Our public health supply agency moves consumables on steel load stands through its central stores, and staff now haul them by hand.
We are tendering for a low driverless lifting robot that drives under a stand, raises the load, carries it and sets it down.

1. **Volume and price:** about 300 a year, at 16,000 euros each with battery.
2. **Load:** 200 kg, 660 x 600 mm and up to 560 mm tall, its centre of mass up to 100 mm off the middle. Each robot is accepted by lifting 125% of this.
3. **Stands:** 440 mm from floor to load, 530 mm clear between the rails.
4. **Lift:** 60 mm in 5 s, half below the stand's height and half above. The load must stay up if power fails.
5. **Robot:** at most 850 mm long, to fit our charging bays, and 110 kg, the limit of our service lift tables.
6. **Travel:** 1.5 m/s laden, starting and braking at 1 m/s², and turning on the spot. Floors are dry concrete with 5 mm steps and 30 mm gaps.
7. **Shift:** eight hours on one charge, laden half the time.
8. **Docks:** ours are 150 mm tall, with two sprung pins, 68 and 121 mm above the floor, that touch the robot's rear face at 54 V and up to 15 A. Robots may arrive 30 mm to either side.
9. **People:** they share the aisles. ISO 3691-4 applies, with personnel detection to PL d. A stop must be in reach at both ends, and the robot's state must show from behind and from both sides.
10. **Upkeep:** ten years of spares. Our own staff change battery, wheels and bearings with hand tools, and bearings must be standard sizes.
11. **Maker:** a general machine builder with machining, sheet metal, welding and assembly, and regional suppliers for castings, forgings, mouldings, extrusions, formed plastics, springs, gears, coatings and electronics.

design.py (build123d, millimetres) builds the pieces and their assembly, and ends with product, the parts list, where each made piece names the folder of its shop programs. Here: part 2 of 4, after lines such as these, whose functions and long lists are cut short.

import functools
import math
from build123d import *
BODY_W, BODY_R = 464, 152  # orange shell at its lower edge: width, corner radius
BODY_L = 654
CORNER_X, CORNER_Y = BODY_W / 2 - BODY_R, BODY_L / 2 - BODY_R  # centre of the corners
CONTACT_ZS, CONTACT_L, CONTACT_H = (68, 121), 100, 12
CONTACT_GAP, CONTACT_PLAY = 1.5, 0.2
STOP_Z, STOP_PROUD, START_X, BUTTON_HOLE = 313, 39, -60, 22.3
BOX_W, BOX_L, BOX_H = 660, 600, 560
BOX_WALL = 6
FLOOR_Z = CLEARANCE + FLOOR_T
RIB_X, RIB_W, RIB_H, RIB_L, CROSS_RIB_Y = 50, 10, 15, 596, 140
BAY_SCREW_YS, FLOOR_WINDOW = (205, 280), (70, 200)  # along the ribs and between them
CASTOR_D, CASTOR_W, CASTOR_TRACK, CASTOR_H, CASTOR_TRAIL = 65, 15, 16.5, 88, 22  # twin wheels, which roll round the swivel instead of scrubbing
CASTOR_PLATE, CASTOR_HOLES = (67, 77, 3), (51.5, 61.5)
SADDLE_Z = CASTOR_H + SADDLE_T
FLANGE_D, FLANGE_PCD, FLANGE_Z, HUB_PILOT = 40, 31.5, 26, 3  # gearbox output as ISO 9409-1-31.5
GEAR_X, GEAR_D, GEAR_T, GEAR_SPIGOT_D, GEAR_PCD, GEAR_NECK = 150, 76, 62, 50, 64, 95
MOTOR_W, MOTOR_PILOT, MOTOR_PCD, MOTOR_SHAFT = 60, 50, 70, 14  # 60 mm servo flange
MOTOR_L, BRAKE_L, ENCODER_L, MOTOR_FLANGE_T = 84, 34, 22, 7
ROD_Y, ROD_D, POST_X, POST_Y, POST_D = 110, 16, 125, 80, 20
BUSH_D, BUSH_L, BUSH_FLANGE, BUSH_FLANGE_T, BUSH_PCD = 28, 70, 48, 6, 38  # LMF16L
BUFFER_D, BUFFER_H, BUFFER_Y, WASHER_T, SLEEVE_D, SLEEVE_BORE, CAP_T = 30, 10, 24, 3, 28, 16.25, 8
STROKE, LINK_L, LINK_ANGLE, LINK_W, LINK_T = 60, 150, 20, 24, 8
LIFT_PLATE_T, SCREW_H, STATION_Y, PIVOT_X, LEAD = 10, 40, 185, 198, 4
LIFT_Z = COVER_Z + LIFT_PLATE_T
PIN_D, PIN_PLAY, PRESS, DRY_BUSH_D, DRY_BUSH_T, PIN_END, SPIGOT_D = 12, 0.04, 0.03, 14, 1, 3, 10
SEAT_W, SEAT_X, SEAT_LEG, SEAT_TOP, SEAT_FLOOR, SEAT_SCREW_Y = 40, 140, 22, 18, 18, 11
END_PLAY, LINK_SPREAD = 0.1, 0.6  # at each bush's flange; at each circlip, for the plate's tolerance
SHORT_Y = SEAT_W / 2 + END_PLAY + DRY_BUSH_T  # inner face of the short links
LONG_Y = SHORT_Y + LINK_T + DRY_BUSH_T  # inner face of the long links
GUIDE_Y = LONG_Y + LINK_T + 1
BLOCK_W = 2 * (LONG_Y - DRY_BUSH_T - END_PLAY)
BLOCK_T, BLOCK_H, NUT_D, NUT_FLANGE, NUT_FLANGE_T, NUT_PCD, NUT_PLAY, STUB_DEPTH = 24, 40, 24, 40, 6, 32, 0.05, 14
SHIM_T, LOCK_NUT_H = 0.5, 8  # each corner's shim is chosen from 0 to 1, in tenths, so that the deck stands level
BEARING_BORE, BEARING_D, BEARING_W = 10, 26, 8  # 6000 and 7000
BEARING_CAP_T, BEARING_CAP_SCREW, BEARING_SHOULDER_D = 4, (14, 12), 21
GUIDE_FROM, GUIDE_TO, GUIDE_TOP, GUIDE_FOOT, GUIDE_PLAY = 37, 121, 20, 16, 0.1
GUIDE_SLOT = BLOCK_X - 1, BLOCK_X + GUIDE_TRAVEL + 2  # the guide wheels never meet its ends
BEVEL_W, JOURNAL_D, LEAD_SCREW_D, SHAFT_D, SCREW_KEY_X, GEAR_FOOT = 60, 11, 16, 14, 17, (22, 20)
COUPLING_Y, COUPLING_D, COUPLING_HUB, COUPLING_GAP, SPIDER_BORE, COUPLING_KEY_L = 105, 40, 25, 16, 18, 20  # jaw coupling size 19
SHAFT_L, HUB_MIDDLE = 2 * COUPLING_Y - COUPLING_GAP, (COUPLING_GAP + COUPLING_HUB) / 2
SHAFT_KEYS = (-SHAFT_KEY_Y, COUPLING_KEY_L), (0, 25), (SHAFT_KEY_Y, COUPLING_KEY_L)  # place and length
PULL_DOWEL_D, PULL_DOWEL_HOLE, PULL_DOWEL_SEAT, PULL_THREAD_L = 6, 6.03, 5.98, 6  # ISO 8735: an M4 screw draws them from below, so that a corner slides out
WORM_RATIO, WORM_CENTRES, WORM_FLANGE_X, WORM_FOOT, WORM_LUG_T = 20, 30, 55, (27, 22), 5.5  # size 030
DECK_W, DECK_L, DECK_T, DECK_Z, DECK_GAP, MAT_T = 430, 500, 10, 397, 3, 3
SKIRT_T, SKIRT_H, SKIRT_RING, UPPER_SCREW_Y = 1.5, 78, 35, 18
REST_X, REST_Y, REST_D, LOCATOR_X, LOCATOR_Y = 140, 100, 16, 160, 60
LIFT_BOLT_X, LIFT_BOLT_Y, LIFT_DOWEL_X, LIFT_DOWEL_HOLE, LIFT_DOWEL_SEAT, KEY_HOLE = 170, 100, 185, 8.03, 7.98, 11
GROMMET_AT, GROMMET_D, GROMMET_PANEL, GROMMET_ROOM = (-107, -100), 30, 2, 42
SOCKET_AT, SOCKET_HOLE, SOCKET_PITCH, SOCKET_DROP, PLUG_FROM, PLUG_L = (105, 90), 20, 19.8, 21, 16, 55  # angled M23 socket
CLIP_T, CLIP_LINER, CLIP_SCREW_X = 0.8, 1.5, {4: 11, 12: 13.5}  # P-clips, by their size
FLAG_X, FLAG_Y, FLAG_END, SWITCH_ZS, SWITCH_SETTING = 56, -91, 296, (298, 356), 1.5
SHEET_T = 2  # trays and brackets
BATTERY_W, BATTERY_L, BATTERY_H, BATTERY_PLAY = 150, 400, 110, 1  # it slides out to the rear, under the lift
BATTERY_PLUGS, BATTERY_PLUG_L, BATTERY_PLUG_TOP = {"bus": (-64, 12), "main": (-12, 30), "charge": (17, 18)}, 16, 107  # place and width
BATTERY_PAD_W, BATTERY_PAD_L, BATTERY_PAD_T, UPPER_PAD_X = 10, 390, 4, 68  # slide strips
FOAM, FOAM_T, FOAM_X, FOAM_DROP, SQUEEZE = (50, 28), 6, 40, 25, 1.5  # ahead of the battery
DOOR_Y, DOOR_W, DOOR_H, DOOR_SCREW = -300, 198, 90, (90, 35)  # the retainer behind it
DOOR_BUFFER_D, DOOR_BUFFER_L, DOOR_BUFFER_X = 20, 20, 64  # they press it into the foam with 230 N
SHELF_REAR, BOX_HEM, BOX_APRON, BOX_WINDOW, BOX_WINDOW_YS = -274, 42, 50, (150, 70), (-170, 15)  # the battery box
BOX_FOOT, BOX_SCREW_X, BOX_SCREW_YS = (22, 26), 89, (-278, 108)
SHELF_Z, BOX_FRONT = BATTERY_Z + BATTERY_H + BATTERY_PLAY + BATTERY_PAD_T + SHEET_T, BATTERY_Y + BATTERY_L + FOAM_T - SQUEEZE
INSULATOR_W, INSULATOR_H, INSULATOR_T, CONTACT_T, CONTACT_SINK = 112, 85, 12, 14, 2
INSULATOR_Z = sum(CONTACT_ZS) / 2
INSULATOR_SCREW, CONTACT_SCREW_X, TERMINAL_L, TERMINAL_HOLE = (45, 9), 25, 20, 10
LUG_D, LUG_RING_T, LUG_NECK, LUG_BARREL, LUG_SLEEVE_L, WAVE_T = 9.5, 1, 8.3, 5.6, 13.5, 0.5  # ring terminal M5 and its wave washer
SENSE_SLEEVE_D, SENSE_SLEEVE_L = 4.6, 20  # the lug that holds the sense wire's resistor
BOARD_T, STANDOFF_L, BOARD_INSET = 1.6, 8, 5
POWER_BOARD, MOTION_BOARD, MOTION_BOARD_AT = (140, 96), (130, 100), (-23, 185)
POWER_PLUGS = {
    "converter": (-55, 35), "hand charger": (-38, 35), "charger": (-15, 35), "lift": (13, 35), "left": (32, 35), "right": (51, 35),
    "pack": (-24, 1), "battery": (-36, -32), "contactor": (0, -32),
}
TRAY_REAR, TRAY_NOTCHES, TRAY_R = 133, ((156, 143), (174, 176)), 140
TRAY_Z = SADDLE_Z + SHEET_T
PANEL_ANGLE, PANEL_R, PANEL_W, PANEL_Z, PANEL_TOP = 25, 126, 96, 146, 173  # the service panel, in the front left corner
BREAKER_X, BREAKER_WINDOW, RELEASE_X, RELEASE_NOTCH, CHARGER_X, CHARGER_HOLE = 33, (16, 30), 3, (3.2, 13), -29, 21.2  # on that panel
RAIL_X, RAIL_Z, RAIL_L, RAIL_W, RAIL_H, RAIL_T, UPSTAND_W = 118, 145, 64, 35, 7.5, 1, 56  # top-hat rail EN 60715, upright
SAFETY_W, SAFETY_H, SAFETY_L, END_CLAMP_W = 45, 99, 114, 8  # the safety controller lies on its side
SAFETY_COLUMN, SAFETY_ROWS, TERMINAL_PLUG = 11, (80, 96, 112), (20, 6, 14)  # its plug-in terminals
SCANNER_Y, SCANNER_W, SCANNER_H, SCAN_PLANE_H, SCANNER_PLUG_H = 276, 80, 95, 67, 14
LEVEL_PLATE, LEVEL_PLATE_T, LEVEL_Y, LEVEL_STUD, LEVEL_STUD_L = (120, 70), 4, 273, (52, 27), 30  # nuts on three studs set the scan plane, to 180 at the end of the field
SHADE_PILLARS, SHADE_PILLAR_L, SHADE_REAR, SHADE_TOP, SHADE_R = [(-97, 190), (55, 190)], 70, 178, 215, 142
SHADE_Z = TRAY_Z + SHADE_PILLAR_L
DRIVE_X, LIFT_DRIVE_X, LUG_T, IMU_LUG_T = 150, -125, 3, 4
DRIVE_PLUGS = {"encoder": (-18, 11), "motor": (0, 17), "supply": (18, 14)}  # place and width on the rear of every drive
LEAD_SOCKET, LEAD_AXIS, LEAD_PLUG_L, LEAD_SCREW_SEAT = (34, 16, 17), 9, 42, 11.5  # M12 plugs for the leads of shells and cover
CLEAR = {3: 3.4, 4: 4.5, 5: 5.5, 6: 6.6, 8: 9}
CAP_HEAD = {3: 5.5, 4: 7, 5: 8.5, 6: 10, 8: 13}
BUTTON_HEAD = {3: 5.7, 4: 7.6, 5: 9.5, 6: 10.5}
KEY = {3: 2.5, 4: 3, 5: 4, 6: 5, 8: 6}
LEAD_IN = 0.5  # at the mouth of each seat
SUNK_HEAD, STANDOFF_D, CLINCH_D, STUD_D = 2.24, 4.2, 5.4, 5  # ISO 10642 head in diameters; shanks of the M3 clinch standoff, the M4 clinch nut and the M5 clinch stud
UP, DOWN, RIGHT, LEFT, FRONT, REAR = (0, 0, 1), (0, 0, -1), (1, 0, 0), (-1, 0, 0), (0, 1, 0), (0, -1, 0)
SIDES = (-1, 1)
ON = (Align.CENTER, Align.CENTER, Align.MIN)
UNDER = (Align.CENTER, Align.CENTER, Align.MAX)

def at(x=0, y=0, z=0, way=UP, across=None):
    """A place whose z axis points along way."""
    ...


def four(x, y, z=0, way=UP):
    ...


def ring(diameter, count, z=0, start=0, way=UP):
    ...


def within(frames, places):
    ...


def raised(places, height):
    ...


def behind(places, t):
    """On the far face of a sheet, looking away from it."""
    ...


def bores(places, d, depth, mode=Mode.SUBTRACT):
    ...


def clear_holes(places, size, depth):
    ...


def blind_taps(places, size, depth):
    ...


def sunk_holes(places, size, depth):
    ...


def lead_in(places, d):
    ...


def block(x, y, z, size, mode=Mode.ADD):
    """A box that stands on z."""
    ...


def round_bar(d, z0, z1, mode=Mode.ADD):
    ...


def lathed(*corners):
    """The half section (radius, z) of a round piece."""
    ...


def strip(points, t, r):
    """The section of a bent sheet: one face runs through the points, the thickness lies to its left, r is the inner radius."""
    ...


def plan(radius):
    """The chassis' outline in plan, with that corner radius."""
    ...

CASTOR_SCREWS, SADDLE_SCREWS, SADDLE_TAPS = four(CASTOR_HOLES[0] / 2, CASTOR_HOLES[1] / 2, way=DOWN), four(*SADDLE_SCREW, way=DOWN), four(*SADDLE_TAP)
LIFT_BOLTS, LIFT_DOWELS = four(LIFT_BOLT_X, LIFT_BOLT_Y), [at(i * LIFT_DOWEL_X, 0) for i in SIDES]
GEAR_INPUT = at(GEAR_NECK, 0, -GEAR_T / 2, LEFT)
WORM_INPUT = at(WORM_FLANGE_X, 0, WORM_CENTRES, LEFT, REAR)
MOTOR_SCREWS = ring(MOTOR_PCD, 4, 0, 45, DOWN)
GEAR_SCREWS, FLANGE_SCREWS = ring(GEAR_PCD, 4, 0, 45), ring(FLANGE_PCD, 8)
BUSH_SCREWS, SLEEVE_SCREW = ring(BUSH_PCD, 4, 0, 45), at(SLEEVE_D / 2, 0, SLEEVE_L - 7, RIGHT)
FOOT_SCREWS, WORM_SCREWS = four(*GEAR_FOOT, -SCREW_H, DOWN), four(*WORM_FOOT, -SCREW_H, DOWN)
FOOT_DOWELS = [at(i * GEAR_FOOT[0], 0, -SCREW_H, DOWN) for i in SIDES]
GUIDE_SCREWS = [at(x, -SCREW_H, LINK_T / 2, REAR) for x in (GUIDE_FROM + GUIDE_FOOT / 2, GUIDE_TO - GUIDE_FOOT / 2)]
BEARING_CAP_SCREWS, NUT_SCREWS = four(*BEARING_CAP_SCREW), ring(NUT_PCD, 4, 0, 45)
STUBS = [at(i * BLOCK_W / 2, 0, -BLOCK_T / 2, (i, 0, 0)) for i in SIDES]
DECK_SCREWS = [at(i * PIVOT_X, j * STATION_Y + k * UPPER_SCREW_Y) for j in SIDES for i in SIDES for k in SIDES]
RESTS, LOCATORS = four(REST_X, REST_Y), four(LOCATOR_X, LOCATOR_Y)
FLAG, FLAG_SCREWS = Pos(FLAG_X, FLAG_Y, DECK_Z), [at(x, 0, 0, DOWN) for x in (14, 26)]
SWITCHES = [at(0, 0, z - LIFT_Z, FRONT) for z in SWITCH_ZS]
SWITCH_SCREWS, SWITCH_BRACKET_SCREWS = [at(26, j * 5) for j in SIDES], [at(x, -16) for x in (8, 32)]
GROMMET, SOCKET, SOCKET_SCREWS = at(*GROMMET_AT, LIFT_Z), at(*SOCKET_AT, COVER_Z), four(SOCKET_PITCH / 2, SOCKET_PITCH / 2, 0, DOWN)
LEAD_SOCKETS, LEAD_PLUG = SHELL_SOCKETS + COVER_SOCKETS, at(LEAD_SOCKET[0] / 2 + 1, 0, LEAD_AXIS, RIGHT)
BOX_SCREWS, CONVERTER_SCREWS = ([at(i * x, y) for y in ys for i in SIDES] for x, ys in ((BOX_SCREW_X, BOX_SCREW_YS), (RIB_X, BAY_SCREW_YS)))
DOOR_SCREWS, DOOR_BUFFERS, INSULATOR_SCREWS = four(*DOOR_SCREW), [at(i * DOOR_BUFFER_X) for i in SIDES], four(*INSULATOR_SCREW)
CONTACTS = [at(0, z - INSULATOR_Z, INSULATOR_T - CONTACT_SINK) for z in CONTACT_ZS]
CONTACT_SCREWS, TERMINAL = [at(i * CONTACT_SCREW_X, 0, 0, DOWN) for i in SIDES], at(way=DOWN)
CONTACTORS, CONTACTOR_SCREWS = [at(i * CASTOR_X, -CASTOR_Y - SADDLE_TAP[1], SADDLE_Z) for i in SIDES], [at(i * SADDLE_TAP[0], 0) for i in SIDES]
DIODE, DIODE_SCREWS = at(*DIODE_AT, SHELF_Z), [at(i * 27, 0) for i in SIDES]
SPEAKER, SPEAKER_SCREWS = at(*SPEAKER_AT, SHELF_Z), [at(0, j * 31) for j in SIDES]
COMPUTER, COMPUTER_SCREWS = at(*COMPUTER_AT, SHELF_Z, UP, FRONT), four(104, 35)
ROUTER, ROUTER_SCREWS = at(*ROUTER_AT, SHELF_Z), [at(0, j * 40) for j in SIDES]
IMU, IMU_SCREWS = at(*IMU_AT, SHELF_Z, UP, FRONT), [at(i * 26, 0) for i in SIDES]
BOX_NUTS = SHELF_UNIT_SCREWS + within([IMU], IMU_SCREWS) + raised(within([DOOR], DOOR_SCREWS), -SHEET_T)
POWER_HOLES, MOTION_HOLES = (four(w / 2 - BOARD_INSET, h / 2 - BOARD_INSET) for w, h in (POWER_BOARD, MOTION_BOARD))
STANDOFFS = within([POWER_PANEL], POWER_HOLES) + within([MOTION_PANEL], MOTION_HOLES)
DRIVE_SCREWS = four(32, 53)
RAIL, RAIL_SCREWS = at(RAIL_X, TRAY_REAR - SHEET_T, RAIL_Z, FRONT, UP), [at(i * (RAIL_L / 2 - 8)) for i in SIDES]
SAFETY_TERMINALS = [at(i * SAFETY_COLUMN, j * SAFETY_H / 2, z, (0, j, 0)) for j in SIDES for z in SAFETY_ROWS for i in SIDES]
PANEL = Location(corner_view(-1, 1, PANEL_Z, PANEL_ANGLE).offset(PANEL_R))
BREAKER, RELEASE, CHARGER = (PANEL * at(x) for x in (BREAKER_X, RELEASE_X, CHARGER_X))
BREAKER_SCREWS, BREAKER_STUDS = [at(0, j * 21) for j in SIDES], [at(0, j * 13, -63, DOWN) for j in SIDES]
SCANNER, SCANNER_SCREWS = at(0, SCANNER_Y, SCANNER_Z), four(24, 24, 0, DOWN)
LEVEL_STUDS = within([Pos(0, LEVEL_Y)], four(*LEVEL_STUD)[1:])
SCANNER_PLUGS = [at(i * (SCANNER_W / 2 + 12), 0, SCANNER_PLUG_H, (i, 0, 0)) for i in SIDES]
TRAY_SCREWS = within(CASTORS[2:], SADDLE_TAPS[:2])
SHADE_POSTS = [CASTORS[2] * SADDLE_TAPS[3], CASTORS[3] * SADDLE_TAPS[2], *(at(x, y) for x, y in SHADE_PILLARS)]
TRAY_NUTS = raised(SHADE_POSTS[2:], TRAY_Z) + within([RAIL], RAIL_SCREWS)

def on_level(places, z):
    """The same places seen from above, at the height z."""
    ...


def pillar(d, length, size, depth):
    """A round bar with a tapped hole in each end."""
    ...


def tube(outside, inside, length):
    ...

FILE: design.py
def make_moving_block():
    """The nut's flange lies on z = 0; the stub axles stand out along x."""
    with BuildPart() as body:
        Box(BLOCK_W, BLOCK_H, BLOCK_T, align=UNDER)
        chamfer(body.edges().filter_by(Axis.Z), 4)
        bores([at()], NUT_D + NUT_PLAY, BLOCK_T)
        lead_in([at()], NUT_D + NUT_PLAY)
        bores(STUBS[:1], SPIGOT_D, BLOCK_W)
        blind_taps(NUT_SCREWS, 4, 11.5)
    return body.part


def make_nut_shim():
    """Its gap passes over the lead screw."""
    with BuildPart() as shim:
        with BuildSketch():
            RectangleRounded(NUT_FLANGE, NUT_FLANGE, 8)
            Circle(NUT_D / 2 + 0.25, mode=Mode.SUBTRACT)
            Rectangle(LEAD_SCREW_D + 0.4, NUT_FLANGE, align=(Align.CENTER, Align.MIN), mode=Mode.SUBTRACT)
        extrude(amount=SHIM_T)
        clear_holes(raised(NUT_SCREWS, SHIM_T), 4, SHIM_T)
    return shim.part


def make_guide():
    low, high = GUIDE_SLOT
    with BuildPart() as guide:
        with BuildSketch() as side:
            Polygon((GUIDE_FROM, -SCREW_H), (GUIDE_TO, -SCREW_H), (GUIDE_TO, GUIDE_TOP), (GUIDE_FROM, GUIDE_TOP), align=None)
            fillet(side.vertices().group_by(Axis.Y)[-1], 16)
            with Locations(((GUIDE_FROM + GUIDE_TO) / 2, -SCREW_H)):
                RectangleRounded(GUIDE_TO - GUIDE_FROM - 2 * GUIDE_FOOT, 2 * SEAT_FLOOR, 10, mode=Mode.SUBTRACT)
            with Locations(((low + high) / 2, 0)):
                SlotCenterToCenter(high - low, BEARING_D + GUIDE_PLAY, mode=Mode.SUBTRACT)
        extrude(amount=LINK_T)
        blind_taps(GUIDE_SCREWS, 5, 11.5)
    return guide.part


def clip_end(radius, z, groove):
    """The half section of a pin's end from the shoulder of a DIN 471 groove at z."""
    return [(radius, z), (groove / 2, z), (groove / 2, z + 1.1), (radius, z + 1.1), (radius, z + PIN_END - 0.5), (radius - 0.5, z + PIN_END), (0, z + PIN_END)]


def pin_of(half):
    """A pin whose two ends are alike."""
    with BuildPart() as pin:
        revolve(lathed(*((r, -z) for r, z in half[::-1]), *half))
    return pin.part


def make_lower_pin(play=PIN_PLAY):
    return pin_of(clip_end((PIN_D - play) / 2, SHORT_Y + LINK_T + LINK_SPREAD, 11.5))


def make_upper_pin(play=PIN_PLAY):
    return pin_of(clip_end((PIN_D - play) / 2, LONG_Y + LINK_T + LINK_SPREAD, 11.5))


def make_middle_pin(stock=0):
    """The short links turn beside its collar; its spigots are pressed into the long links."""
    r, tight, collar, end = (PIN_D - PIN_PLAY) / 2 + stock, (SPIGOT_D + PRESS) / 2 + stock, SEAT_W / 2, LONG_Y + LINK_T
    return pin_of([(7.5, collar), (r, collar), (r, LONG_Y), (tight, LONG_Y), (tight, end - 0.5), (tight - 0.5, end), (0, end)])


def make_stub_axle(stock=0):
    tight, r, seat, shoulder = (SPIGOT_D + PRESS) / 2 + stock, (PIN_D - PIN_PLAY) / 2 + stock, BEARING_BORE / 2 + stock, GUIDE_Y - BLOCK_W / 2
    with BuildPart() as stub:
        revolve(lathed((0, -STUB_DEPTH), (tight - 0.5, -STUB_DEPTH), (tight, 0.5 - STUB_DEPTH), (tight, 0), (r, 0), (r, shoulder), (seat, shoulder), *clip_end(seat, shoulder + BEARING_W, 9.6)))
    return stub.part


def keyway(x, z, width, length, height=6):
    """A round-ended seat along x with its floor at z."""
    with BuildSketch(Plane.XY.offset(z)) as seat:
        with Locations((x, 0)):
            SlotOverall(length, width)
    extrude(seat.sketch, height, mode=Mode.SUBTRACT)


def make_drive_shaft():
    """Along x."""
    with BuildPart() as shaft:
        Cylinder(SHAFT_D / 2, SHAFT_L, rotation=(0, 90, 0))
        chamfer(shaft.edges().filter_by(GeomType.CIRCLE), 0.5)
        for x, length in SHAFT_KEYS:
            keyway(x, SHAFT_D / 2 - 3, 5, length)  # DIN 6885
    return shaft.part


def make_rest_post():
    return pillar(REST_D, DECK_Z - LIFT_Z, 6, 12)


def make_deck():
    with BuildPart() as deck:
        with BuildSketch():
            RectangleRounded(DECK_W, DECK_L, 5)
        extrude(amount=DECK_T)
        sunk_holes(on_level(DECK_SCREWS, DECK_T), 5, DECK_T)
        bores(on_level(LOCATORS, DECK_T), 6, DECK_T)
        bores(on_level(LIFT_BOLTS, DECK_T), KEY_HOLE, DECK_T)  # a long key frees the lift from the chassis
        bores(on_level(within([FLAG], FLAG_SCREWS), DECK_T), 4, DECK_T)
    return deck.part


def make_deck_mat():
    with BuildPart() as mat:
        with BuildSketch():
            RectangleRounded(DECK_W - 2, DECK_L - 2, 5)
            with Locations(*DECK_SCREWS, *LOCATORS, *LIFT_BOLTS):
                Circle(6, mode=Mode.SUBTRACT)
        extrude(amount=MAT_T)
    return mat.part


def make_skirt():
    """Its upper face is z = 0."""
    with BuildPart() as skirt:
        for plane, width, length in ((Plane.XZ, DECK_W, DECK_L), (Plane.YZ, DECK_L, DECK_W)):
            section = strip([(width / 2, -SKIRT_H), (width / 2, 0), (-width / 2, 0), (-width / 2, -SKIRT_H)], SKIRT_T, SKIRT_T)
            extrude(plane * section, length / 2 - 2 * SKIRT_T - 0.5, both=True)
        with BuildSketch():
            RectangleRounded(DECK_W - 2 * SKIRT_RING, DECK_L - 2 * SKIRT_RING, 20)
        extrude(amount=-SKIRT_T, mode=Mode.SUBTRACT)
        clear_holes(DECK_SCREWS, 5, SKIRT_T)
    return skirt.part


def make_switch_flag():
    with BuildPart() as flag:
        extrude(Plane.XZ * strip([(34, 0), (0, 0), (0, FLAG_END - DECK_Z)], SHEET_T, SHEET_T), 7, both=True)
        clear_holes(raised(FLAG_SCREWS, SHEET_T), 4, SHEET_T)
    return flag.part


def make_switch_bracket():
    with BuildPart() as bracket:
        extrude(Plane.YZ * strip([(-26, 0), (0, 0), (0, SWITCH_ZS[1] - LIFT_Z + 15)], SHEET_T, SHEET_T), 40, dir=RIGHT)
        with BuildSketch():
            with Locations(*SWITCH_BRACKET_SCREWS):
                SlotCenterToCenter(3, CLEAR[4])  # sets the gap to the flag
        extrude(amount=SHEET_T, mode=Mode.SUBTRACT)
        low, high = (screw.position for screw in SWITCH_SCREWS)
        with BuildSketch(*(Plane(switch) for switch in SWITCHES)):
            with Locations((low + high) / 2):
                SlotCenterToCenter((high - low).length + 2 * SWITCH_SETTING, CLEAR[3], rotation=90)  # sets the end of the stroke
        extrude(amount=-SHEET_T, mode=Mode.SUBTRACT)
    return bracket.part


# ================================================================ Trays, contacts and boards
def make_battery_box():
    """A hat over the battery, open to the rear. Its top is the shelf of the electrics."""
    x, top, rear, bend = BATTERY_W / 2 + BATTERY_PLAY, SHELF_Z - SHEET_T, DOOR_Y + SHEET_T, 2 * SHEET_T
    with BuildPart() as box:
        extrude(Plane.XZ.offset(-rear - bend) * strip([(-x, BOX_HEM), (-x, top), (x, top), (x, BOX_HEM)], SHEET_T, SHEET_T), BOX_FRONT - SHEET_T - rear - bend, dir=FRONT)
        block(0, SHELF_REAR - BOX_APRON / 2, INSULATOR_Z + DOOR_H / 2, (DOOR_W, BOX_APRON, BOX_APRON), Mode.SUBTRACT)  # the leads rise here
        extrude(Plane.YZ * strip([(BOX_FRONT - 2 * bend, top), (BOX_FRONT, top), (BOX_FRONT, top - BOX_APRON)], SHEET_T, SHEET_T), x - SHEET_T - 0.5, both=True)
        for i in SIDES:
            foot = strip([(i * x, BOX_HEM + bend), (i * x, FLOOR_Z), (i * (x + BOX_FOOT[0]), FLOOR_Z)][::i], SHEET_T, SHEET_T)
            for y in BOX_SCREW_YS:
                extrude(Plane.XZ.offset(-y) * foot, BOX_FOOT[1] / 2, both=True)
            tab = strip([(i * x, rear + 2 * bend), (i * x, rear), (i * DOOR_W / 2, rear)][::i], SHEET_T, SHEET_T)
            extrude(Plane.XY.offset(INSULATOR_Z) * tab, DOOR_H / 2, both=True)
        with BuildSketch(Plane.YZ):
            with Locations(*((y, (BOX_HEM + top) / 2) for y in BOX_WINDOW_YS)):
                RectangleRounded(*BOX_WINDOW, 15)
        extrude(amount=DOOR_W / 2, both=True, mode=Mode.SUBTRACT)
        clear_holes(on_level(BOX_SCREWS, FLOOR_Z + SHEET_T), 5, SHEET_T)
        bores(BOX_NUTS, CLINCH_D, SHEET_T)
        bores(raised(STANDOFFS[:4], SHEET_T), STANDOFF_D, SHEET_T)
    return box.part


def make_battery_pad():
    with BuildPart() as pad:
        with BuildSketch():
            RectangleRounded(BATTERY_PAD_W, BATTERY_PAD_L, 3)
        extrude(amount=BATTERY_PAD_T)
    return pad.part


def make_battery_foam():
    with BuildPart() as foam:
        with BuildSketch():
            RectangleRounded(*FOAM, 3)
        extrude(amount=FOAM_T)
    return foam.part


def make_battery_retainer():
    """The door of the battery box, which carries the charging contacts. Its outer face is z = 0."""
    with BuildPart() as door:
        with BuildSketch():
            RectangleRounded(DOOR_W, DOOR_H, 6)
            with Locations(*((0, z - INSULATOR_Z) for z in CONTACT_ZS)):
                SlotCenterToCenter(2 * CONTACT_SCREW_X, 16, mode=Mode.SUBTRACT)  # clear of the live screws
        extrude(amount=-SHEET_T)
        clear_holes(DOOR_SCREWS, 4, SHEET_T)
        clear_holes(DOOR_BUFFERS, 6, SHEET_T)
        bores(INSULATOR_SCREWS, CLINCH_D, SHEET_T)
    return door.part


def make_contact_block():
    with BuildPart() as body:
        with BuildSketch():
            RectangleRounded(INSULATOR_W, INSULATOR_H, 6)
        extrude(amount=INSULATOR_T)
        with BuildSketch(*(Plane(place) for place in CONTACTS)):
            SlotOverall(CONTACT_L + CONTACT_PLAY, CONTACT_H + CONTACT_PLAY)
        extrude(amount=CONTACT_SINK, mode=Mode.SUBTRACT)
        clear_holes(on_level(within(CONTACTS, CONTACT_SCREWS) + INSULATOR_SCREWS, INSULATOR_T), 4, INSULATOR_T)
        bores(on_level(CONTACTS, INSULATOR_T), TERMINAL_HOLE, INSULATOR_T)  # the terminal passes without touching
    return body.part


def make_charging_contact():
    with BuildPart() as contact:
        with BuildSketch():
            SlotOverall(CONTACT_L, CONTACT_H)
        extrude(amount=CONTACT_T)
        blind_taps(CONTACT_SCREWS, 4, 7.5)
        blind_taps([TERMINAL], 5, 8.5)
    return contact.part


def make_electronics_tray():
    """Lies on the front castor seats. Its front left corner is bent up as the service panel, a tongue at the rear for the rail."""
    bend = 2 * SHEET_T
    with BuildPart() as tray:
        with BuildSketch(Plane.XY.offset(SADDLE_Z)):
            add(plan(TRAY_R))
            with Locations((0, TRAY_REAR)):
                Rectangle(BODY_W, BODY_L, align=(Align.CENTER, Align.MIN), mode=Mode.INTERSECT)
            with Locations(*((i * (x + 50), y - 50) for x, y in TRAY_NOTCHES for i in SIDES)):
                RectangleRounded(100, 100, 8, mode=Mode.SUBTRACT)  # round the carriers and the uprights
            with Locations(MOTION_BOARD_AT):
                RectangleRounded(100, 56, 12, mode=Mode.SUBTRACT)
        extrude(amount=SHEET_T)
        with Locations(PANEL * at(0, 0, -bend)):
            Box(BODY_W, BODY_W, BODY_R, align=ON, mode=Mode.SUBTRACT)
        extrude(Plane(PANEL * at(0, SADDLE_Z - PANEL_Z, 0, LEFT, UP)) * strip([(-2 * bend, 0), (0, 0), (0, PANEL_TOP - SADDLE_Z)], SHEET_T, SHEET_T), PANEL_W / 2, both=True)
        upstand = strip([(TRAY_REAR - bend, RAIL_Z + RAIL_L / 2), (TRAY_REAR - bend, SADDLE_Z), (TRAY_REAR + bend, SADDLE_Z)], SHEET_T, SHEET_T)
        extrude(Plane.YZ.offset(RAIL_X) * upstand, UPSTAND_W / 2, both=True)
        with BuildSketch(Plane(PANEL)):
            with Locations((BREAKER_X, 0)):
                RectangleRounded(*BREAKER_WINDOW, 1)
            with Locations((RELEASE_X, 0)):
                Circle(BUTTON_HOLE / 2)
                Rectangle(*RELEASE_NOTCH, align=(Align.CENTER, Align.MIN))  # keeps the key switch from turning
            with Locations((CHARGER_X, 0)):
                Circle(CHARGER_HOLE / 2)
        extrude(amount=-SHEET_T, mode=Mode.SUBTRACT)
        clear_holes(within([BREAKER], BREAKER_SCREWS), 3, SHEET_T)
        clear_holes(on_level(TRAY_SCREWS + SHADE_POSTS[:2], TRAY_Z), 4, SHEET_T)
        bores(TRAY_NUTS, CLINCH_D, SHEET_T)
        bores(raised(STANDOFFS[4:], SHEET_T), STANDOFF_D, SHEET_T)
        bores(on_level(LEVEL_STUDS, TRAY_Z), STUD_D, SHEET_T)
    return tray.part


def make_scanner_bracket():
    """A plate that is clamped between nuts on three studs. Its upper face is z = 0."""
    with BuildPart() as plate:
        with BuildSketch():
            with Locations((0, LEVEL_Y)):
                RectangleRounded(*LEVEL_PLATE, 6)
        extrude(amount=-LEVEL_PLATE_T)
        clear_holes(LEVEL_STUDS, 5, LEVEL_PLATE_T)
        clear_holes(on_level(within([SCANNER], SCANNER_SCREWS), 0), 4, LEVEL_PLATE_T)
    return plate.part


def make_scanner_shade():
    """Closes the room behind the scanner's slot."""
    with BuildPart() as shade:
        extrude(Plane.YZ * strip([(SHADE_REAR, SHADE_TOP - SHADE_Z), (SHADE_REAR, 0), (BODY_L / 2, 0)], SKIRT_T, SKIRT_T), CORNER_X + SHADE_R - 2, both=True)
        extrude(plan(SHADE_R), SHADE_TOP, mode=Mode.INTERSECT)
        with BuildSketch():
            with Locations((0, SCANNER_Y + SCANNER_W / 2)):
                RectangleRounded(SCANNER_W + 4, 2 * SCANNER_W + 4, 6)
        extrude(amount=SKIRT_T, mode=Mode.SUBTRACT)
        clear_holes(on_level(SHADE_POSTS, SKIRT_T), 4, SKIRT_T)
    return shade.part


def bare_board(size, holes):
    with BuildPart() as board:
        with BuildSketch():
            RectangleRounded(*size, 2)
        extrude(amount=BOARD_T)
        bores(raised(holes, BOARD_T), 3.2, BOARD_T)
    return board.part


def make_power_board():
    with BuildPart() as board:
        add(bare_board(POWER_BOARD, POWER_HOLES))
        for plug, pegs in (("charger", [at(3, j * 6.2) for j in SIDES]), ("pack", [at(i * 8, -3) for i in SIDES])):
            bores(within([at(*POWER_PLUGS[plug], BOARD_T)], pegs), 3, BOARD_T)  # pegs of the Mega-Fit sockets
    return board.part


def make_motion_board():
    return bare_board(MOTION_BOARD, MOTION_HOLES)


# ================================================================ The load
def make_box():
    with BuildPart() as box:
        Box(BOX_W, BOX_L, BOX_H, align=ON)
        block(0, 0, BOX_WALL, (BOX_W - 2 * BOX_WALL, BOX_L - 2 * BOX_WALL, BOX_H - 2 * BOX_WALL), Mode.SUBTRACT)
    return box.part


# ================================================================ Bought: fasteners and bearings
def hex_socket(key, top, depth):
    with BuildSketch(Plane.XY.offset(top)) as socket:
        RegularPolygon(key / 2, 6, major_radius=False)
    extrude(socket.sketch, -depth, mode=Mode.SUBTRACT)


def shank(size, length):
    return [(0, -length), (size / 2 - 0.5, -length), (size / 2, 0.5 - length)]


@functools.cache
def cap_screw(size, length):  # ISO 4762
    r = CAP_HEAD[size] / 2
    with BuildPart() as screw:
        revolve(lathed(*shank(size, length), (size / 2, 0), (r, 0), (r, 0.9 * size), (0.9 * r, size), (0, size)))
        hex_socket(KEY[size], size, 0.55 * size)
    return screw.part


@functools.cache
def button_screw(size, length):  # ISO 7380
    r, high = BUTTON_HEAD[size] / 2, 0.55 * size
    with BuildPart() as screw:
        revolve(lathed(*shank(size, length), (size / 2, 0), (r, 0), (r, 0.15 * high), (0.8 * r, 0.6 * high), (0.42 * r, high), (0, high)))
        hex_socket(size / 2 + 0.5, high, 0.6 * high)
    return screw.part


@functools.cache
def sunk_screw(size, length):  # ISO 10642
    with BuildPart() as screw:
        revolve(lathed(*shank(size, length), (size / 2, (1 - SUNK_HEAD) * size / 2), (SUNK_HEAD * size / 2, 0), (0, 0)))
        hex_socket(KEY[size] - 1, 0, 0.44 * size)
    return screw.part


def set_screw(size, length):  # ISO 4026
    with BuildPart() as screw:
        revolve(lathed(*shank(size, length), (size / 2, 0), (0, 0)))
        hex_socket(size / 2, 0, 0.55 * size)
    return screw.part


def dowel(d, length):  # ISO 2338
    with BuildPart() as pin:
        round_bar(d, 0, length)
        chamfer(pin.edges().filter_by(GeomType.CIRCLE), d / 10)
    return pin.part


def make_pull_dowel():  # ISO 8735, threaded from below
    with BuildPart() as pin:
        add(dowel(PULL_DOWEL_D, 16))
        bores([at(way=DOWN)], 4, PULL_THREAD_L)
    return pin.part


def make_clinch_stud():
    with BuildPart() as stud:
        round_bar(STUD_D, 0, LEVEL_STUD_L)
        chamfer(stud.edges().group_by(Axis.Z)[-1], 0.6)
    return stud.part


def hexagon(flats, z0, z1):
    with BuildSketch(Plane.XY.offset(z0)) as section:
        RegularPolygon(flats / 2, 6, major_radius=False)
    extrude(section.sketch, z1 - z0)


def hex_nut(flats, size, height):
    with BuildPart() as nut:
        hexagon(flats, 0, height)
        round_bar(size, 0, height, Mode.SUBTRACT)
    return nut.part


def nylon_nut(flats, size, metal, height):  # ISO 10511
    with BuildPart() as nut:
        hexagon(flats, 0, metal)
        revolve(lathed((0, metal), (0.47 * flats, metal), (0.4 * flats, height), (0, height)))
        round_bar(size, 0, height, Mode.SUBTRACT)
    return nut.part


def make_lug():
    with BuildPart() as lug:
        with BuildSketch():
            Circle(LUG_D / 2)
            Rectangle(LUG_NECK - 0.2, 0.85 * LUG_BARREL, align=(Align.MIN, Align.CENTER))
            Circle(2.65, mode=Mode.SUBTRACT)
        extrude(amount=LUG_RING_T)
        barrel = [at(LUG_NECK - 0.8, 0, LUG_BARREL / 2, LEFT)]
        bores(barrel, LUG_BARREL, 6.2, Mode.ADD)
        bores(barrel, LUG_BARREL - 2 * LUG_RING_T, 6.2)
    return lug.part


def make_lug_sleeve():
    with BuildPart() as sleeve:
        for d, mode in ((6.7, Mode.ADD), (LUG_BARREL + 0.06, Mode.SUBTRACT)):
            bores([at(LUG_NECK, 0, LUG_BARREL / 2, LEFT)], d, LUG_SLEEVE_L, mode)
    return sleeve.part


def make_sense_lug():
    with BuildPart() as lug:
        with BuildSketch():
            Circle(LUG_D / 2)
            Rectangle(LUG_NECK, SENSE_SLEEVE_D - 1, align=(Align.MIN, Align.CENTER))
            Circle(2.65, mode=Mode.SUBTRACT)
        extrude(amount=LUG_RING_T)
        bores([at(LUG_NECK - 0.8, 0, SENSE_SLEEVE_D / 2 - 0.5, LEFT)], SENSE_SLEEVE_D - 1, 5, Mode.ADD)
    return lug.part


def make_sense_sleeve():
    """Holds the resistor."""
    with BuildPart() as sleeve:
        barrel = [at(LUG_NECK, 0, SENSE_SLEEVE_D / 2 - 0.5, LEFT)]
        bores(barrel, SENSE_SLEEVE_D, SENSE_SLEEVE_L, Mode.ADD)
        bores(barrel, SENSE_SLEEVE_D - 0.94, 4.3)
    return sleeve.part


def make_clinch_nut():
    with BuildPart() as nut:
        round_bar(7.9, 0, 2)
        round_bar(CLINCH_D, -0.9, 0)
        round_bar(4, -0.9, 2, Mode.SUBTRACT)
    return nut.part


def hex_pillar(flats, size, length, stud):
    with BuildPart() as post:
        hexagon(flats, 0, length)
        round_bar(size, -stud, 0)
        bores([at(0, 0, length)], size, 8.5)
    return post.part


def circlip(groove, gap):  # DIN 471, 1 thick
    inner, lug = groove / 2, 3.3
    with BuildPart() as clip:
        with BuildSketch():
            with Locations((0, 0.35)):
                Circle(inner + 1.45)
            Rectangle(gap + 2 * lug, inner + lug, align=(Align.CENTER, Align.MAX))
            Circle(inner + lug, mode=Mode.INTERSECT)
            Circle(inner, mode=Mode.SUBTRACT)
            Rectangle(gap, inner + 2 * lug, align=(Align.CENTER, Align.MAX), mode=Mode.SUBTRACT)
            with Locations(*((i * (gap + lug) / 2, -inner - 0.8) for i in SIDES)):
                Circle(0.8, mode=Mode.SUBTRACT)
        extrude(amount=1)
    return clip.part


@functools.cache
def parallel_key(width, length):  # DIN 6885 A
    with BuildPart() as key:
        with BuildSketch():
            SlotOverall(length, width)
        extrude(amount=width)
    return key.part

def make_dry_bush():
    with BuildPart() as bush:
        revolve(lathed((PIN_D / 2, DRY_BUSH_T), (PIN_D / 2, -LINK_T), (DRY_BUSH_D / 2 - 0.2, -LINK_T), (DRY_BUSH_D / 2, 0.6 - LINK_T), (DRY_BUSH_D / 2, 0), (10, 0), (10, DRY_BUSH_T)))
    return bush.part


def make_inner_ring():
    return tube(15.1, BEARING_BORE, BEARING_W)


def make_outer_ring():
    with BuildPart() as outer:
        round_bar(BEARING_D, 0, BEARING_W)
        chamfer(outer.edges().filter_by(GeomType.CIRCLE), 0.3)
        round_bar(15.7, 0, BEARING_W, Mode.SUBTRACT)
        bores([at(0, 0, 0, DOWN), at(0, 0, BEARING_W)], BEARING_SHOULDER_D, 0.5)  # the seals lie in
    return outer.part


def make_ball_bush():
    with BuildPart() as bush:
        round_bar(BUSH_D, BUSH_FLANGE_T - BUSH_L, 0)
        chamfer(bush.edges().group_by(Axis.Z)[0], 0.5)
        round_bar(BUSH_FLANGE, 0, BUSH_FLANGE_T)
        round_bar(ROD_D + 0.04, -BUSH_L, BUSH_FLANGE_T, Mode.SUBTRACT)
        clear_holes(raised(BUSH_SCREWS, BUSH_FLANGE_T), 4, BUSH_FLANGE_T)
        bores(raised(BUSH_SCREWS, BUSH_FLANGE_T), 7.5, 4)
    return bush.part


def make_buffer():
    with BuildPart() as buffer:
        round_bar(BUFFER_D, 0, BUFFER_H)
        fillet(buffer.edges().group_by(Axis.Z)[-1], 2)
        round_bar(6, -6, 0)
    return buffer.part


def make_door_buffer():
    with BuildPart() as buffer:
        round_bar(DOOR_BUFFER_D, 0, DOOR_BUFFER_L)
        fillet(buffer.edges().group_by(Axis.Z)[-1], 2)
        bores([at(way=DOWN)], 6, 7)
    return buffer.part


def make_grommet():
    r, lip, t = GROMMET_D / 2, 2.2, GROMMET_PANEL
    with BuildPart() as grommet:
        revolve(lathed((r - 3, -t - lip), (r + 3.5, -t - lip), (r + 3.5, -t), (r, -t), (r, 0), (r + 3.5, 0), (r + 3.5, lip), (r - 3, lip)))
    return grommet.part


def clip_axis(d):
    """How high a P-clip holds the middle of its bundle."""
    return d / 2 + CLIP_LINER + CLIP_T


def clip_band(d):
    """The bundle runs along y; the screw stands at +x."""
    r, bend, upper, end = clip_axis(d) - CLIP_T / 2, 1.5 + CLIP_T / 2, 1.5 * CLIP_T + 0.2, CLIP_SCREW_X[d] + 6
    fall = math.degrees(math.asin((clip_axis(d) - upper - bend) / (r + bend)))
    knee = (r + bend) * math.cos(math.radians(fall))
    with BuildPart() as band:
        with BuildLine(Plane.XZ) as path:
            Line((end, CLIP_T / 2), (0, CLIP_T / 2))
            CenterArc((0, clip_axis(d)), r, -90, -270 - fall)
            CenterArc((knee, upper + bend), bend, 180 - fall, 90 + fall)
            Line((knee, upper), (end, upper))
        with BuildSketch(Plane((end, 0, CLIP_T / 2), x_dir=FRONT, z_dir=LEFT)):
            Rectangle(12, CLIP_T)
        sweep(path=path.line)
        bores([at(CLIP_SCREW_X[d], 0, 5)], 5.3, 5)
        fillet(band.edges().filter_by(Axis.Z).group_by(Axis.X)[-1], 4.8)
    return band.part


def clip_liner(d, run, arc):
    """A rubber channel that grips the band's edges."""
    with BuildPart() as liner:
        with BuildSketch(Plane.YZ) as channel:
            with Locations((0, CLIP_LINER / 2)):
                Rectangle(14.4, 2 * CLIP_T + CLIP_LINER)
            with Locations((0, CLIP_T / 2)):
                Rectangle(12.1, CLIP_T + 0.1, mode=Mode.SUBTRACT)
            with Locations((0, -0.5)):
                Rectangle(8, 1.2, mode=Mode.SUBTRACT)
        extrude(amount=run)
        revolve(channel.sketch, Axis((0, 0, clip_axis(d)), FRONT), arc)
        split(bisect_by=Plane.XY)
    return liner.part


# ================================================================ Bought: castors
CASTOR_AXLE = at(0, -CASTOR_TRAIL, CASTOR_D / 2 - CASTOR_H, RIGHT)
CASTOR_WHEELS = [CASTOR_AXLE * Pos(0, 0, i * CASTOR_TRACK / 2) for i in SIDES]


def make_castor_plate():
    with BuildPart() as plate:
        Box(*CASTOR_PLATE, align=UNDER)
        fillet(plate.edges().filter_by(Axis.Z), 5)
        bores(on_level(CASTOR_SCREWS, 0), 8.6, CASTOR_PLATE[2])
        round_bar(46, -7.4, 0)  # upper ball race
        round_bar(12, -17, 0)  # king pin
        round_bar(17, -17.5, -15.2)
    return plate.part


def make_castor_fork():
    axle = CASTOR_AXLE.position
    with BuildPart() as fork:
        with BuildSketch(Plane.YZ):
            with Locations((axle.Y, axle.Z)):
                Circle(11)
            with Locations((0, -16)):
                Rectangle(48, 8)
            make_hull()
        extrude(amount=CASTOR_TRACK + 2.5, both=True)
        block(0, 0, -CASTOR_H - 15, (2 * CASTOR_TRACK, 2 * CASTOR_D, CASTOR_H), Mode.SUBTRACT)
        round_bar(50, -12, -7.5)  # lower ball race
        round_bar(12.1, -16, 0, Mode.SUBTRACT)
        with Locations(CASTOR_AXLE):
            Cylinder(5, 2 * CASTOR_TRACK + 5)
    return fork.part


def make_castor_wheel():
    with BuildPart() as wheel:
        Cylinder(CASTOR_D / 2, CASTOR_W)
        fillet(wheel.edges().filter_by(GeomType.CIRCLE), 4)
        bores([at(0, 0, i * CASTOR_W / 2, (0, 0, i)) for i in SIDES], CASTOR_D - 18, 2)
        Cylinder(10, CASTOR_TRACK - 0.4)
        Cylinder(5.05, 2 * CASTOR_W, mode=Mode.SUBTRACT)
    return wheel.part


# ================================================================ Bought: motors and gearing
def motor_section(z0, z1):
    with BuildSketch(Plane.XY.offset(z0)) as section:
        Rectangle(MOTOR_W, MOTOR_W)
        chamfer(section.vertices(), 18)
    extrude(section.sketch, z1 - z0)


def make_motor_stator():
    """The flange's face is z = 0, the shaft points to +z, the plugs to +x."""
    with BuildPart() as case:
        Box(MOTOR_W, MOTOR_W, MOTOR_FLANGE_T, align=UNDER)
        fillet(case.edges().filter_by(Axis.Z), 4)
        motor_section(-MOTOR_L, 0)
        round_bar(MOTOR_PILOT - 0.02, 0, 3)
        chamfer(case.edges().group_by(Axis.Z)[-1], LEAD_IN)
        block(MOTOR_W / 2 + 6, 0, 4 - MOTOR_L, (12, 22, 24))  # power and brake plug
        round_bar(30, 14 - MOTOR_L, -14, Mode.SUBTRACT)
        round_bar(15.06, -MOTOR_L, 3, Mode.SUBTRACT)
        clear_holes(raised(MOTOR_SCREWS, MOTOR_FLANGE_T), 5, MOTOR_FLANGE_T)
    return case.part


def make_motor_brake():
    with BuildPart() as brake:
        motor_section(-MOTOR_L - BRAKE_L, -MOTOR_L)
        round_bar(15.6, -MOTOR_L - BRAKE_L, -MOTOR_L, Mode.SUBTRACT)
    return brake.part


def make_motor_encoder():
    end = -MOTOR_L - BRAKE_L - ENCODER_L
    with BuildPart() as encoder:
        motor_section(end, end + ENCODER_L)
        chamfer(encoder.edges().group_by(Axis.Z)[0], 2)
        block(MOTOR_W / 2 + 6, 0, end + 3, (12, 18, 17))  # encoder plug
        round_bar(15.6, end + 6, end + ENCODER_L, Mode.SUBTRACT)
    return encoder.part


MOTOR_KEY = at(MOTOR_SHAFT / 2 - 3, 0, 18, RIGHT, UP)


def make_motor_rotor():
    with BuildPart() as rotor:
        round_bar(15, -MOTOR_L - BRAKE_L - 10, 3)
        round_bar(29, 14.2 - MOTOR_L, -14.2)
        round_bar(MOTOR_SHAFT - 0.01, 3, 30)
        chamfer(rotor.edges().group_by(Axis.Z)[-1], LEAD_IN)
        with BuildSketch(Plane(MOTOR_KEY)):
            SlotOverall(20, 5)
        extrude(amount=5, mode=Mode.SUBTRACT)
    return rotor.part


def hollow_input(reach, tip):
    """A gearbox's input in the motor's frame: a keyed sleeve, then the pinion or worm of diameter tip."""
    with BuildPart() as sleeve:
        round_bar(22, 4, 36)
        round_bar(26, 14, 22)  # bearing
        round_bar(tip, 36, reach)
        round_bar(MOTOR_SHAFT, 4, 32, Mode.SUBTRACT)
        block(MOTOR_SHAFT / 2, 0, 4, (4.6, 5, 28), Mode.SUBTRACT)
    return sleeve.part


def motor_mount(place, reach, tip):
    """Pilot, tapped holes and the room for the input, under a motor at that place."""
    facing = place * Rot(180, 0, 0)
    bores([facing], MOTOR_PILOT, 3.5)
    bores([facing], 22.06, 36.2)
    bores(raised([facing], -13.95), 26.06, 8.1)
    bores([facing], tip + 0.6, reach + 0.2)
    bores(within([place], MOTOR_SCREWS), 5, 12)


def make_wheel_gearbox():
    """The mounting face is z = 0, the output points to +z and the neck to +x."""
    with BuildPart() as housing:
        round_bar(GEAR_D, -GEAR_T, 0)
        chamfer(housing.edges().group_by(Axis.Z)[0], 5)
        round_bar(GEAR_SPIGOT_D - 0.02, 0, 8)
        chamfer(housing.edges().group_by(Axis.Z)[-1], LEAD_IN)
        bores([at(GEAR_NECK, 0, -GEAR_T / 2, RIGHT)], 56, GEAR_NECK, Mode.ADD)
        block(GEAR_NECK - 7.5, 0, -(GEAR_T + MOTOR_W) / 2, (15, MOTOR_W, MOTOR_W))
        round_bar(34.06, -54.2, 8, Mode.SUBTRACT)
        round_bar(61, -48.2, -40.3, Mode.SUBTRACT)
        motor_mount(GEAR_INPUT, 75, 18)
        bores(GEAR_SCREWS, 6, 13)
    return housing.part


def make_wheel_gearbox_input():
    return hollow_input(75, 18)


def make_wheel_gearbox_output():
    with BuildPart() as output:
        round_bar(34, -54, 9)
        round_bar(60, -48, -40.5)  # crown wheel
        round_bar(FLANGE_D, 8.5, FLANGE_Z)
        bores(raised(FLANGE_SCREWS, FLANGE_Z), 5, 10)
    return output.part


def make_worm_gearbox():
    """The output runs along y through the origin."""
    with BuildPart() as housing:
        block(0, 0, -SCREW_H, (80, 56, 97))
        fillet(housing.edges().filter_by(Axis.Y).group_by(Axis.Z)[-1], 10)
        block(WORM_FLANGE_X - 7.5, 0, WORM_CENTRES - MOTOR_W / 2, (15, MOTOR_W, MOTOR_W))
        bores([at(0, 28, 0, FRONT)], 25.06, 56)
        bores([at(0, 10.2, 0, FRONT)], 43, 20.4)
        motor_mount(WORM_INPUT, 88, 17)
        with Locations(*behind(WORM_SCREWS, WORM_LUG_T)):  # the corners are open over the four lugs
            Box(30, 21, 20, align=ON, mode=Mode.SUBTRACT)
        bores(WORM_SCREWS, 6.5, WORM_LUG_T)
    return housing.part


def make_worm():
    return hollow_input(88, 17)


def hollow_output(outside, bore, length, key, slot):
    """A keyed hollow shaft along x, its keyway on top."""
    Cylinder(outside / 2, length, rotation=(0, 90, 0))
    Cylinder(bore / 2, length, rotation=(0, 90, 0), mode=Mode.SUBTRACT)
    block(0, 0, 0, (length, key, bore / 2 + slot), Mode.SUBTRACT)


def make_worm_wheel():
    with BuildPart() as wheel:
        Cylinder(21, 20, rotation=(0, 90, 0))
        hollow_output(25, SHAFT_D, 63, 5, 2.3)
    return wheel.part


def make_bevel_gearbox():
    """The output runs along x through the origin, the input comes from -y."""
    with BuildPart() as housing:
        block(0, 0, -SCREW_H, (BEVEL_W, BEVEL_W, SCREW_H + BEVEL_W / 2))
        chamfer(housing.edges().filter_by(Axis.X).group_by(Axis.Z)[-1], 6)
        bores([at(0, -42, 0, REAR)], 40, 14, Mode.ADD)
        bores([at(BEVEL_W / 2, 0, 0, RIGHT)], 20.06, BEVEL_W)
        bores([at(22.2, 0, 0, RIGHT)], 41, 6.9)
        bores([at(0, -42, 0, REAR)], SHAFT_D + 0.06, 30)
        bores([at(0, -20.2, 0, REAR)], 30.6, 8.4)
        bores(FOOT_SCREWS, 6, 13)
        bores(FOOT_DOWELS[:1], PULL_DOWEL_HOLE, 8)
        with BuildSketch(Plane(FOOT_DOWELS[1])):
            SlotOverall(PULL_DOWEL_HOLE + 1, PULL_DOWEL_HOLE)  # the second dowel only clocks the box
        extrude(amount=-8, mode=Mode.SUBTRACT)
    return housing.part


def make_bevel_output():
    with BuildPart() as output:
        bores([at(22, 0, 0, RIGHT)], 40, 6.5, Mode.ADD)
        hollow_output(20, JOURNAL_D, BEVEL_W + 4, 4, 1.8)
    return output.part


BEVEL_KEY_X = STATION_Y - COUPLING_Y - HUB_MIDDLE


def make_bevel_input():
    """Along x, from the gearbox's middle."""
    end = STATION_Y - COUPLING_Y - COUPLING_GAP / 2
    with BuildPart() as shaft:
        bores([at(end, 0, 0, RIGHT)], SHAFT_D - 0.01, end - 14, Mode.ADD)
        bores([at(20, 0, 0, RIGHT)], 30, 8, Mode.ADD)
        keyway(BEVEL_KEY_X, SHAFT_D / 2 - 3, 5, COUPLING_KEY_L)
    return shaft.part


COUPLING_SCREWS = [at(i * HUB_MIDDLE, COUPLING_D / 2, 0, FRONT) for i in SIDES]


def make_coupling():
    with BuildPart() as coupling:
        hollow_output(COUPLING_D, SHAFT_D, 2 * COUPLING_HUB + COUPLING_GAP, 5, 2.3)
        Cylinder(SPIDER_BORE / 2, COUPLING_GAP, rotation=(0, 90, 0), mode=Mode.SUBTRACT)
        bores(COUPLING_SCREWS, 5, COUPLING_D / 2)
    return coupling.part


def make_lead_screw():
    """Along x from the gearbox's middle: keyed journal, Tr16 x 4, bearing seat, M10 x 1."""
    with BuildPart() as screw:
        for d, start, end in ((JOURNAL_D - 0.01, 2, BEVEL_W / 2 + 3), (LEAD_SCREW_D, BEVEL_W / 2 + 3, SEAT_X - 0.1), (BEARING_BORE, SEAT_X - 0.1, SEAT_X + 2 * BEARING_W + LOCK_NUT_H)):
            bores([at(end, 0, 0, RIGHT)], d, end - start, Mode.ADD)
        keyway(SCREW_KEY_X, JOURNAL_D / 2 - 2.5, 4, 20)
    return screw.part


def make_lead_nut():
    with BuildPart() as nut:
        round_bar(NUT_D, -BLOCK_T, 0)
        round_bar(NUT_FLANGE, 0, NUT_FLANGE_T)
        round_bar(LEAD_SCREW_D + 0.1, -BLOCK_T, NUT_FLANGE_T, Mode.SUBTRACT)
        clear_holes(raised(NUT_SCREWS, NUT_FLANGE_T), 4, NUT_FLANGE_T)
    return nut.part


# ================================================================ Bought: electrics
def lugs(width, length, holes, size=4, t=LUG_T):
    """The mounting plate of a unit."""
    with BuildSketch() as base:
        RectangleRounded(width, length, 4)
        with Locations(*holes):
            Circle(CLEAR[size] / 2, mode=Mode.SUBTRACT)
    extrude(base.sketch, t)


def fins(width, length, top, count):
    with Locations((0, 0, top)):
        with GridLocations(width / count, 0, count, 1):
            Box(0.55 * width / count, length, 6, align=UNDER, mode=Mode.SUBTRACT)


def make_battery():
    """Its rear face is y = 0; the leads leave its quick-release plugs upward."""
    with BuildPart() as pack:
        block(0, BATTERY_L / 2, 0, (BATTERY_W, BATTERY_L, BATTERY_H))
        fillet(pack.edges(), 2)
        block(0, 15, 20, (100, 30, 60), Mode.SUBTRACT)
        block(0, 5, 44, (100, 10, 12))  # sunken handle
        for x, width in BATTERY_PLUGS.values():
            block(x, -BATTERY_PLUG_L / 2, BATTERY_PLUG_TOP - 16, (width, BATTERY_PLUG_L, 16))
    return pack.part


def make_servo_drive():
    with BuildPart() as drive:
        lugs(76, 118, DRIVE_SCREWS)
        block(0, 0, 0, (74, 94, 34))
        fins(66, 94, 34, 11)
        for x, width in DRIVE_PLUGS.values():  # of unlike sizes, so that each lead fits its own alone
            block(x, -53, 12, (width, 12, 12))
        for x, width in ((0, 9), (18, 19)):  # bus and stop circuit
            block(x, 53, 12, (width, 12, 12))
    return drive.part


def make_computer():
    with BuildPart() as computer:
        lugs(220, 90, COMPUTER_SCREWS)
        block(0, 0, 0, (171, 95, 48))
        block(0, 0, 0, (160, 95, 4), Mode.SUBTRACT)  # it stands on its two brackets
        fins(160, 95, 48, 20)
        for x in (-75, -57, 57, 75):  # network and serial plugs
            block(x, 51.5, 20, (15, 8, 13))
    return computer.part


def make_router():
    with BuildPart() as router:
        lugs(24, 90, ROUTER_SCREWS)
        block(0, 0, 0, (36, 68, 30))
        block(0, 20, 30, (15, 13, 8))
        bores([at(10, -20, 55)], 8, 25, Mode.ADD)  # aerial
    return router.part


def make_rail():
    """Along x."""
    half = [(13.5, 0), (13.5, RAIL_H - RAIL_T), (RAIL_W / 2, RAIL_H - RAIL_T)]
    with BuildPart() as rail:
        extrude(Plane.YZ * strip([*((-y, z) for y, z in half[::-1]), *half], RAIL_T, 0.8), RAIL_L / 2, both=True)
        clear_holes(raised(RAIL_SCREWS, RAIL_T), 4, RAIL_T)
    return rail.part


def rail_foot(width):
    """The claws that grip a rail's flanges."""
    block(0, 0, RAIL_H - 3, (width, RAIL_W + 8, 3))
    block(0, 0, RAIL_H - RAIL_T, (width, RAIL_W, RAIL_T), Mode.SUBTRACT)
    block(0, 0, 0, (width, RAIL_W - 4, RAIL_H), Mode.SUBTRACT)


def make_end_clamp():
    with BuildPart() as clamp:
        block(0, 0, RAIL_H, (END_CLAMP_W, RAIL_W + 8, 25))
        chamfer(clamp.edges().filter_by(Axis.X).group_by(Axis.Z)[-1], 8)
        rail_foot(END_CLAMP_W)
    return clamp.part


def make_safety_controller():
    """In its rail's frame, with plug-in terminals at both ends."""
    wide, deep, high = TERMINAL_PLUG
    with BuildPart() as controller:
        block(0, 0, RAIL_H, (SAFETY_W, SAFETY_H - 2 * deep, SAFETY_L))
        rail_foot(SAFETY_W)
        with Locations(*SAFETY_TERMINALS):
            Box(wide, high, deep, align=UNDER)
    return controller.part


def make_scanner():
    with BuildPart() as scanner:
        Box(SCANNER_W, SCANNER_W, 50, align=ON)
        fillet(scanner.edges().filter_by(Axis.Z), 8)
        bores(SCANNER_PLUGS, 12, 12, Mode.ADD)  # M12 plugs: network on the left, stop circuit on the right
        bores(SCANNER_SCREWS, 4, 8)
    return scanner.part


def make_scanner_window():
    with BuildPart() as window:
        revolve(lathed((0, 50), (33, 50), (39, SCANNER_H - 12), (39, SCANNER_H - 3), (36, SCANNER_H), (0, SCANNER_H)))
    return window.part


def make_inertial_unit():
    with BuildPart() as unit:
        lugs(62, 24, IMU_SCREWS, t=IMU_LUG_T)
        block(0, 0, 0, (40, 36, 16))
        block(0, -21, 5, (12, 6, 8))
    return unit.part


def make_converter():
    near, far = BAY_SCREW_YS
    with BuildPart() as converter:
        lugs(2 * RIB_X + 14, far - near + 20, four(RIB_X, (far - near) / 2), 5)
        block(0, 0, 0, (84, far - near + 20, 32))
        fins(78, far - near + 20, 32, 13)
        for i in SIDES:
            block(i * 20, (near - far) / 2 - 14, 8, (16, 8, 12))
    return converter.part


def make_contactor():
    with BuildPart() as contactor:
        lugs(66, 18, CONTACTOR_SCREWS)
        round_bar(40, 0, 52)
        bores([at(i * 10, 0, 62) for i in SIDES], 9, 10, Mode.ADD)  # main terminals
        block(0, 22, 34, (10, 8, 8))  # plug of coil and mirror contact
    return contactor.part


def make_charge_diode():
    with BuildPart() as diode:
        lugs(66, 18, DIODE_SCREWS)
        block(0, 0, 0, (44, 36, 20))
        bores([at(i * 12, 0, 28) for i in SIDES], 9, 8, Mode.ADD)  # shrouded studs: anode on the left
    return diode.part


def make_breaker():
    """The panel's outer face is z = 0."""
    with BuildPart() as breaker:
        block(0, 0, -SHEET_T - 47, (19, 51, 47))
        block(0, 0, -SHEET_T, (BREAKER_WINDOW[0] - 1.5, BREAKER_WINDOW[1] - 1.5, 5))
        block(0, 6, 3, (11, 8, 9))  # lever
        bores([at(0, 6, 8, RIGHT) * Pos(0, 0, 6)], 4.5, 12)  # eye for a padlock
        bores(BREAKER_STUDS, 12, 14, Mode.ADD)  # shrouded studs
        bores(raised(BREAKER_SCREWS, -SHEET_T), 3, 6)
    return breaker.part


def make_key_switch():
    with BuildPart() as switch:
        round_bar(30, 0, 9)
        chamfer(switch.edges().group_by(Axis.Z)[-1], 1.5)
        round_bar(19, 9, 10)  # lock
        block(0, 0, 4, (2, 8, 6), Mode.SUBTRACT)
        round_bar(22, -13, 0)
        block(0, 11.5, -1.6, (3, 2.4, 1.6))  # lug in the panel's notch
    return switch.part


def make_charger_socket():
    with BuildPart() as socket:
        round_bar(28, 0, 12)  # flange and cap
        chamfer(socket.edges().group_by(Axis.Z)[-1], 2)
        round_bar(21, -18, 0)
    return socket.part


def make_lead_socket():
    """The plug comes from +x, the fixed lead leaves at -x."""
    top = [at(z=LEAD_SOCKET[2])]
    with BuildPart() as socket:
        Box(*LEAD_SOCKET, align=ON)
        fillet(socket.edges().filter_by(Axis.X).group_by(Axis.Z)[-1], 2)
        bores(raised([LEAD_PLUG], 9), 12, 10, Mode.ADD)
        clear_holes(top, 4, LEAD_SOCKET[2])
        bores(top, 8, LEAD_SOCKET[2] - LEAD_SCREW_SEAT)
    return socket.part


def make_lead_plug():
    with BuildPart() as plug:
        round_bar(15, 0, LEAD_PLUG_L)
        chamfer(plug.edges().group_by(Axis.Z)[-1], 2)
        round_bar(12, 0, 9, Mode.SUBTRACT)
    return plug.part


def make_speaker():
    with BuildPart() as speaker:
        lugs(16, 72, SPEAKER_SCREWS)
        round_bar(50, 0, 24)
        with Locations((0, 0, 24)):
            Cone(8, 22, 6, align=UNDER, mode=Mode.SUBTRACT)
    return speaker.part


def make_proximity_switch():
    with BuildPart() as switch:
        block(18, 0, 0, (36, 18, 18))
        bores(raised(SWITCH_SCREWS, 18), 3.2, 18)
    return switch.part


def make_lift_socket():
    with BuildPart() as socket:
        Box(25, 25, LUG_T, align=UNDER)
        fillet(socket.edges().filter_by(Axis.Z), 2.5)
        round_bar(20, -SOCKET_DROP - 11, 0)
        bores([at(0, PLUG_FROM, -SOCKET_DROP, FRONT)], 14, PLUG_FROM, Mode.ADD)
        bores([at(0, PLUG_FROM + 12, -SOCKET_DROP, FRONT)], 23, 14, Mode.ADD)
        bores(on_level(SOCKET_SCREWS, 0), 3.2, LUG_T)
    return socket.part


def make_lift_plug():
    with BuildPart() as plug:
        round_bar(26, 0, PLUG_L)
        chamfer(plug.edges().group_by(Axis.Z)[-1], 3)
        round_bar(23, 0, 12, Mode.SUBTRACT)
    return plug.part


def make_stop_body():
    with BuildPart() as body:
        round_bar(29.5, 0, 11)
        fillet(body.edges().group_by(Axis.Z)[-1], 1.2)
        round_bar(22, -13, 0)
        round_bar(18.3, 5, 11, Mode.SUBTRACT)
    return body.part


def make_stop_head():
    with BuildPart() as head:
        round_bar(40, 20, STOP_PROUD)
        fillet(head.edges().group_by(Axis.Z)[-1], 9.5)
        fillet(head.edges().group_by(Axis.Z)[0], 1.5)
        round_bar(18, 10.2, 21)
    return head.part


def make_stop_nut():
    with BuildPart() as nut:
        round_bar(29, -6, 0)
        bores(ring(29, 12), 3, 6)
        round_bar(22, -6, 0, Mode.SUBTRACT)
    return nut.part


def make_stop_contacts():
    with BuildPart() as contacts:
        block(0, 0, -19, (29.5, 29.5, 6))
        fillet(contacts.edges().filter_by(Axis.Z), 2)
        for i in SIDES:
            block(5 * i, 0, -47, (9.7, 38, 28))
        bores(four(5, 14, -47, DOWN), 6.5, 2)  # terminal screws
    return contacts.part
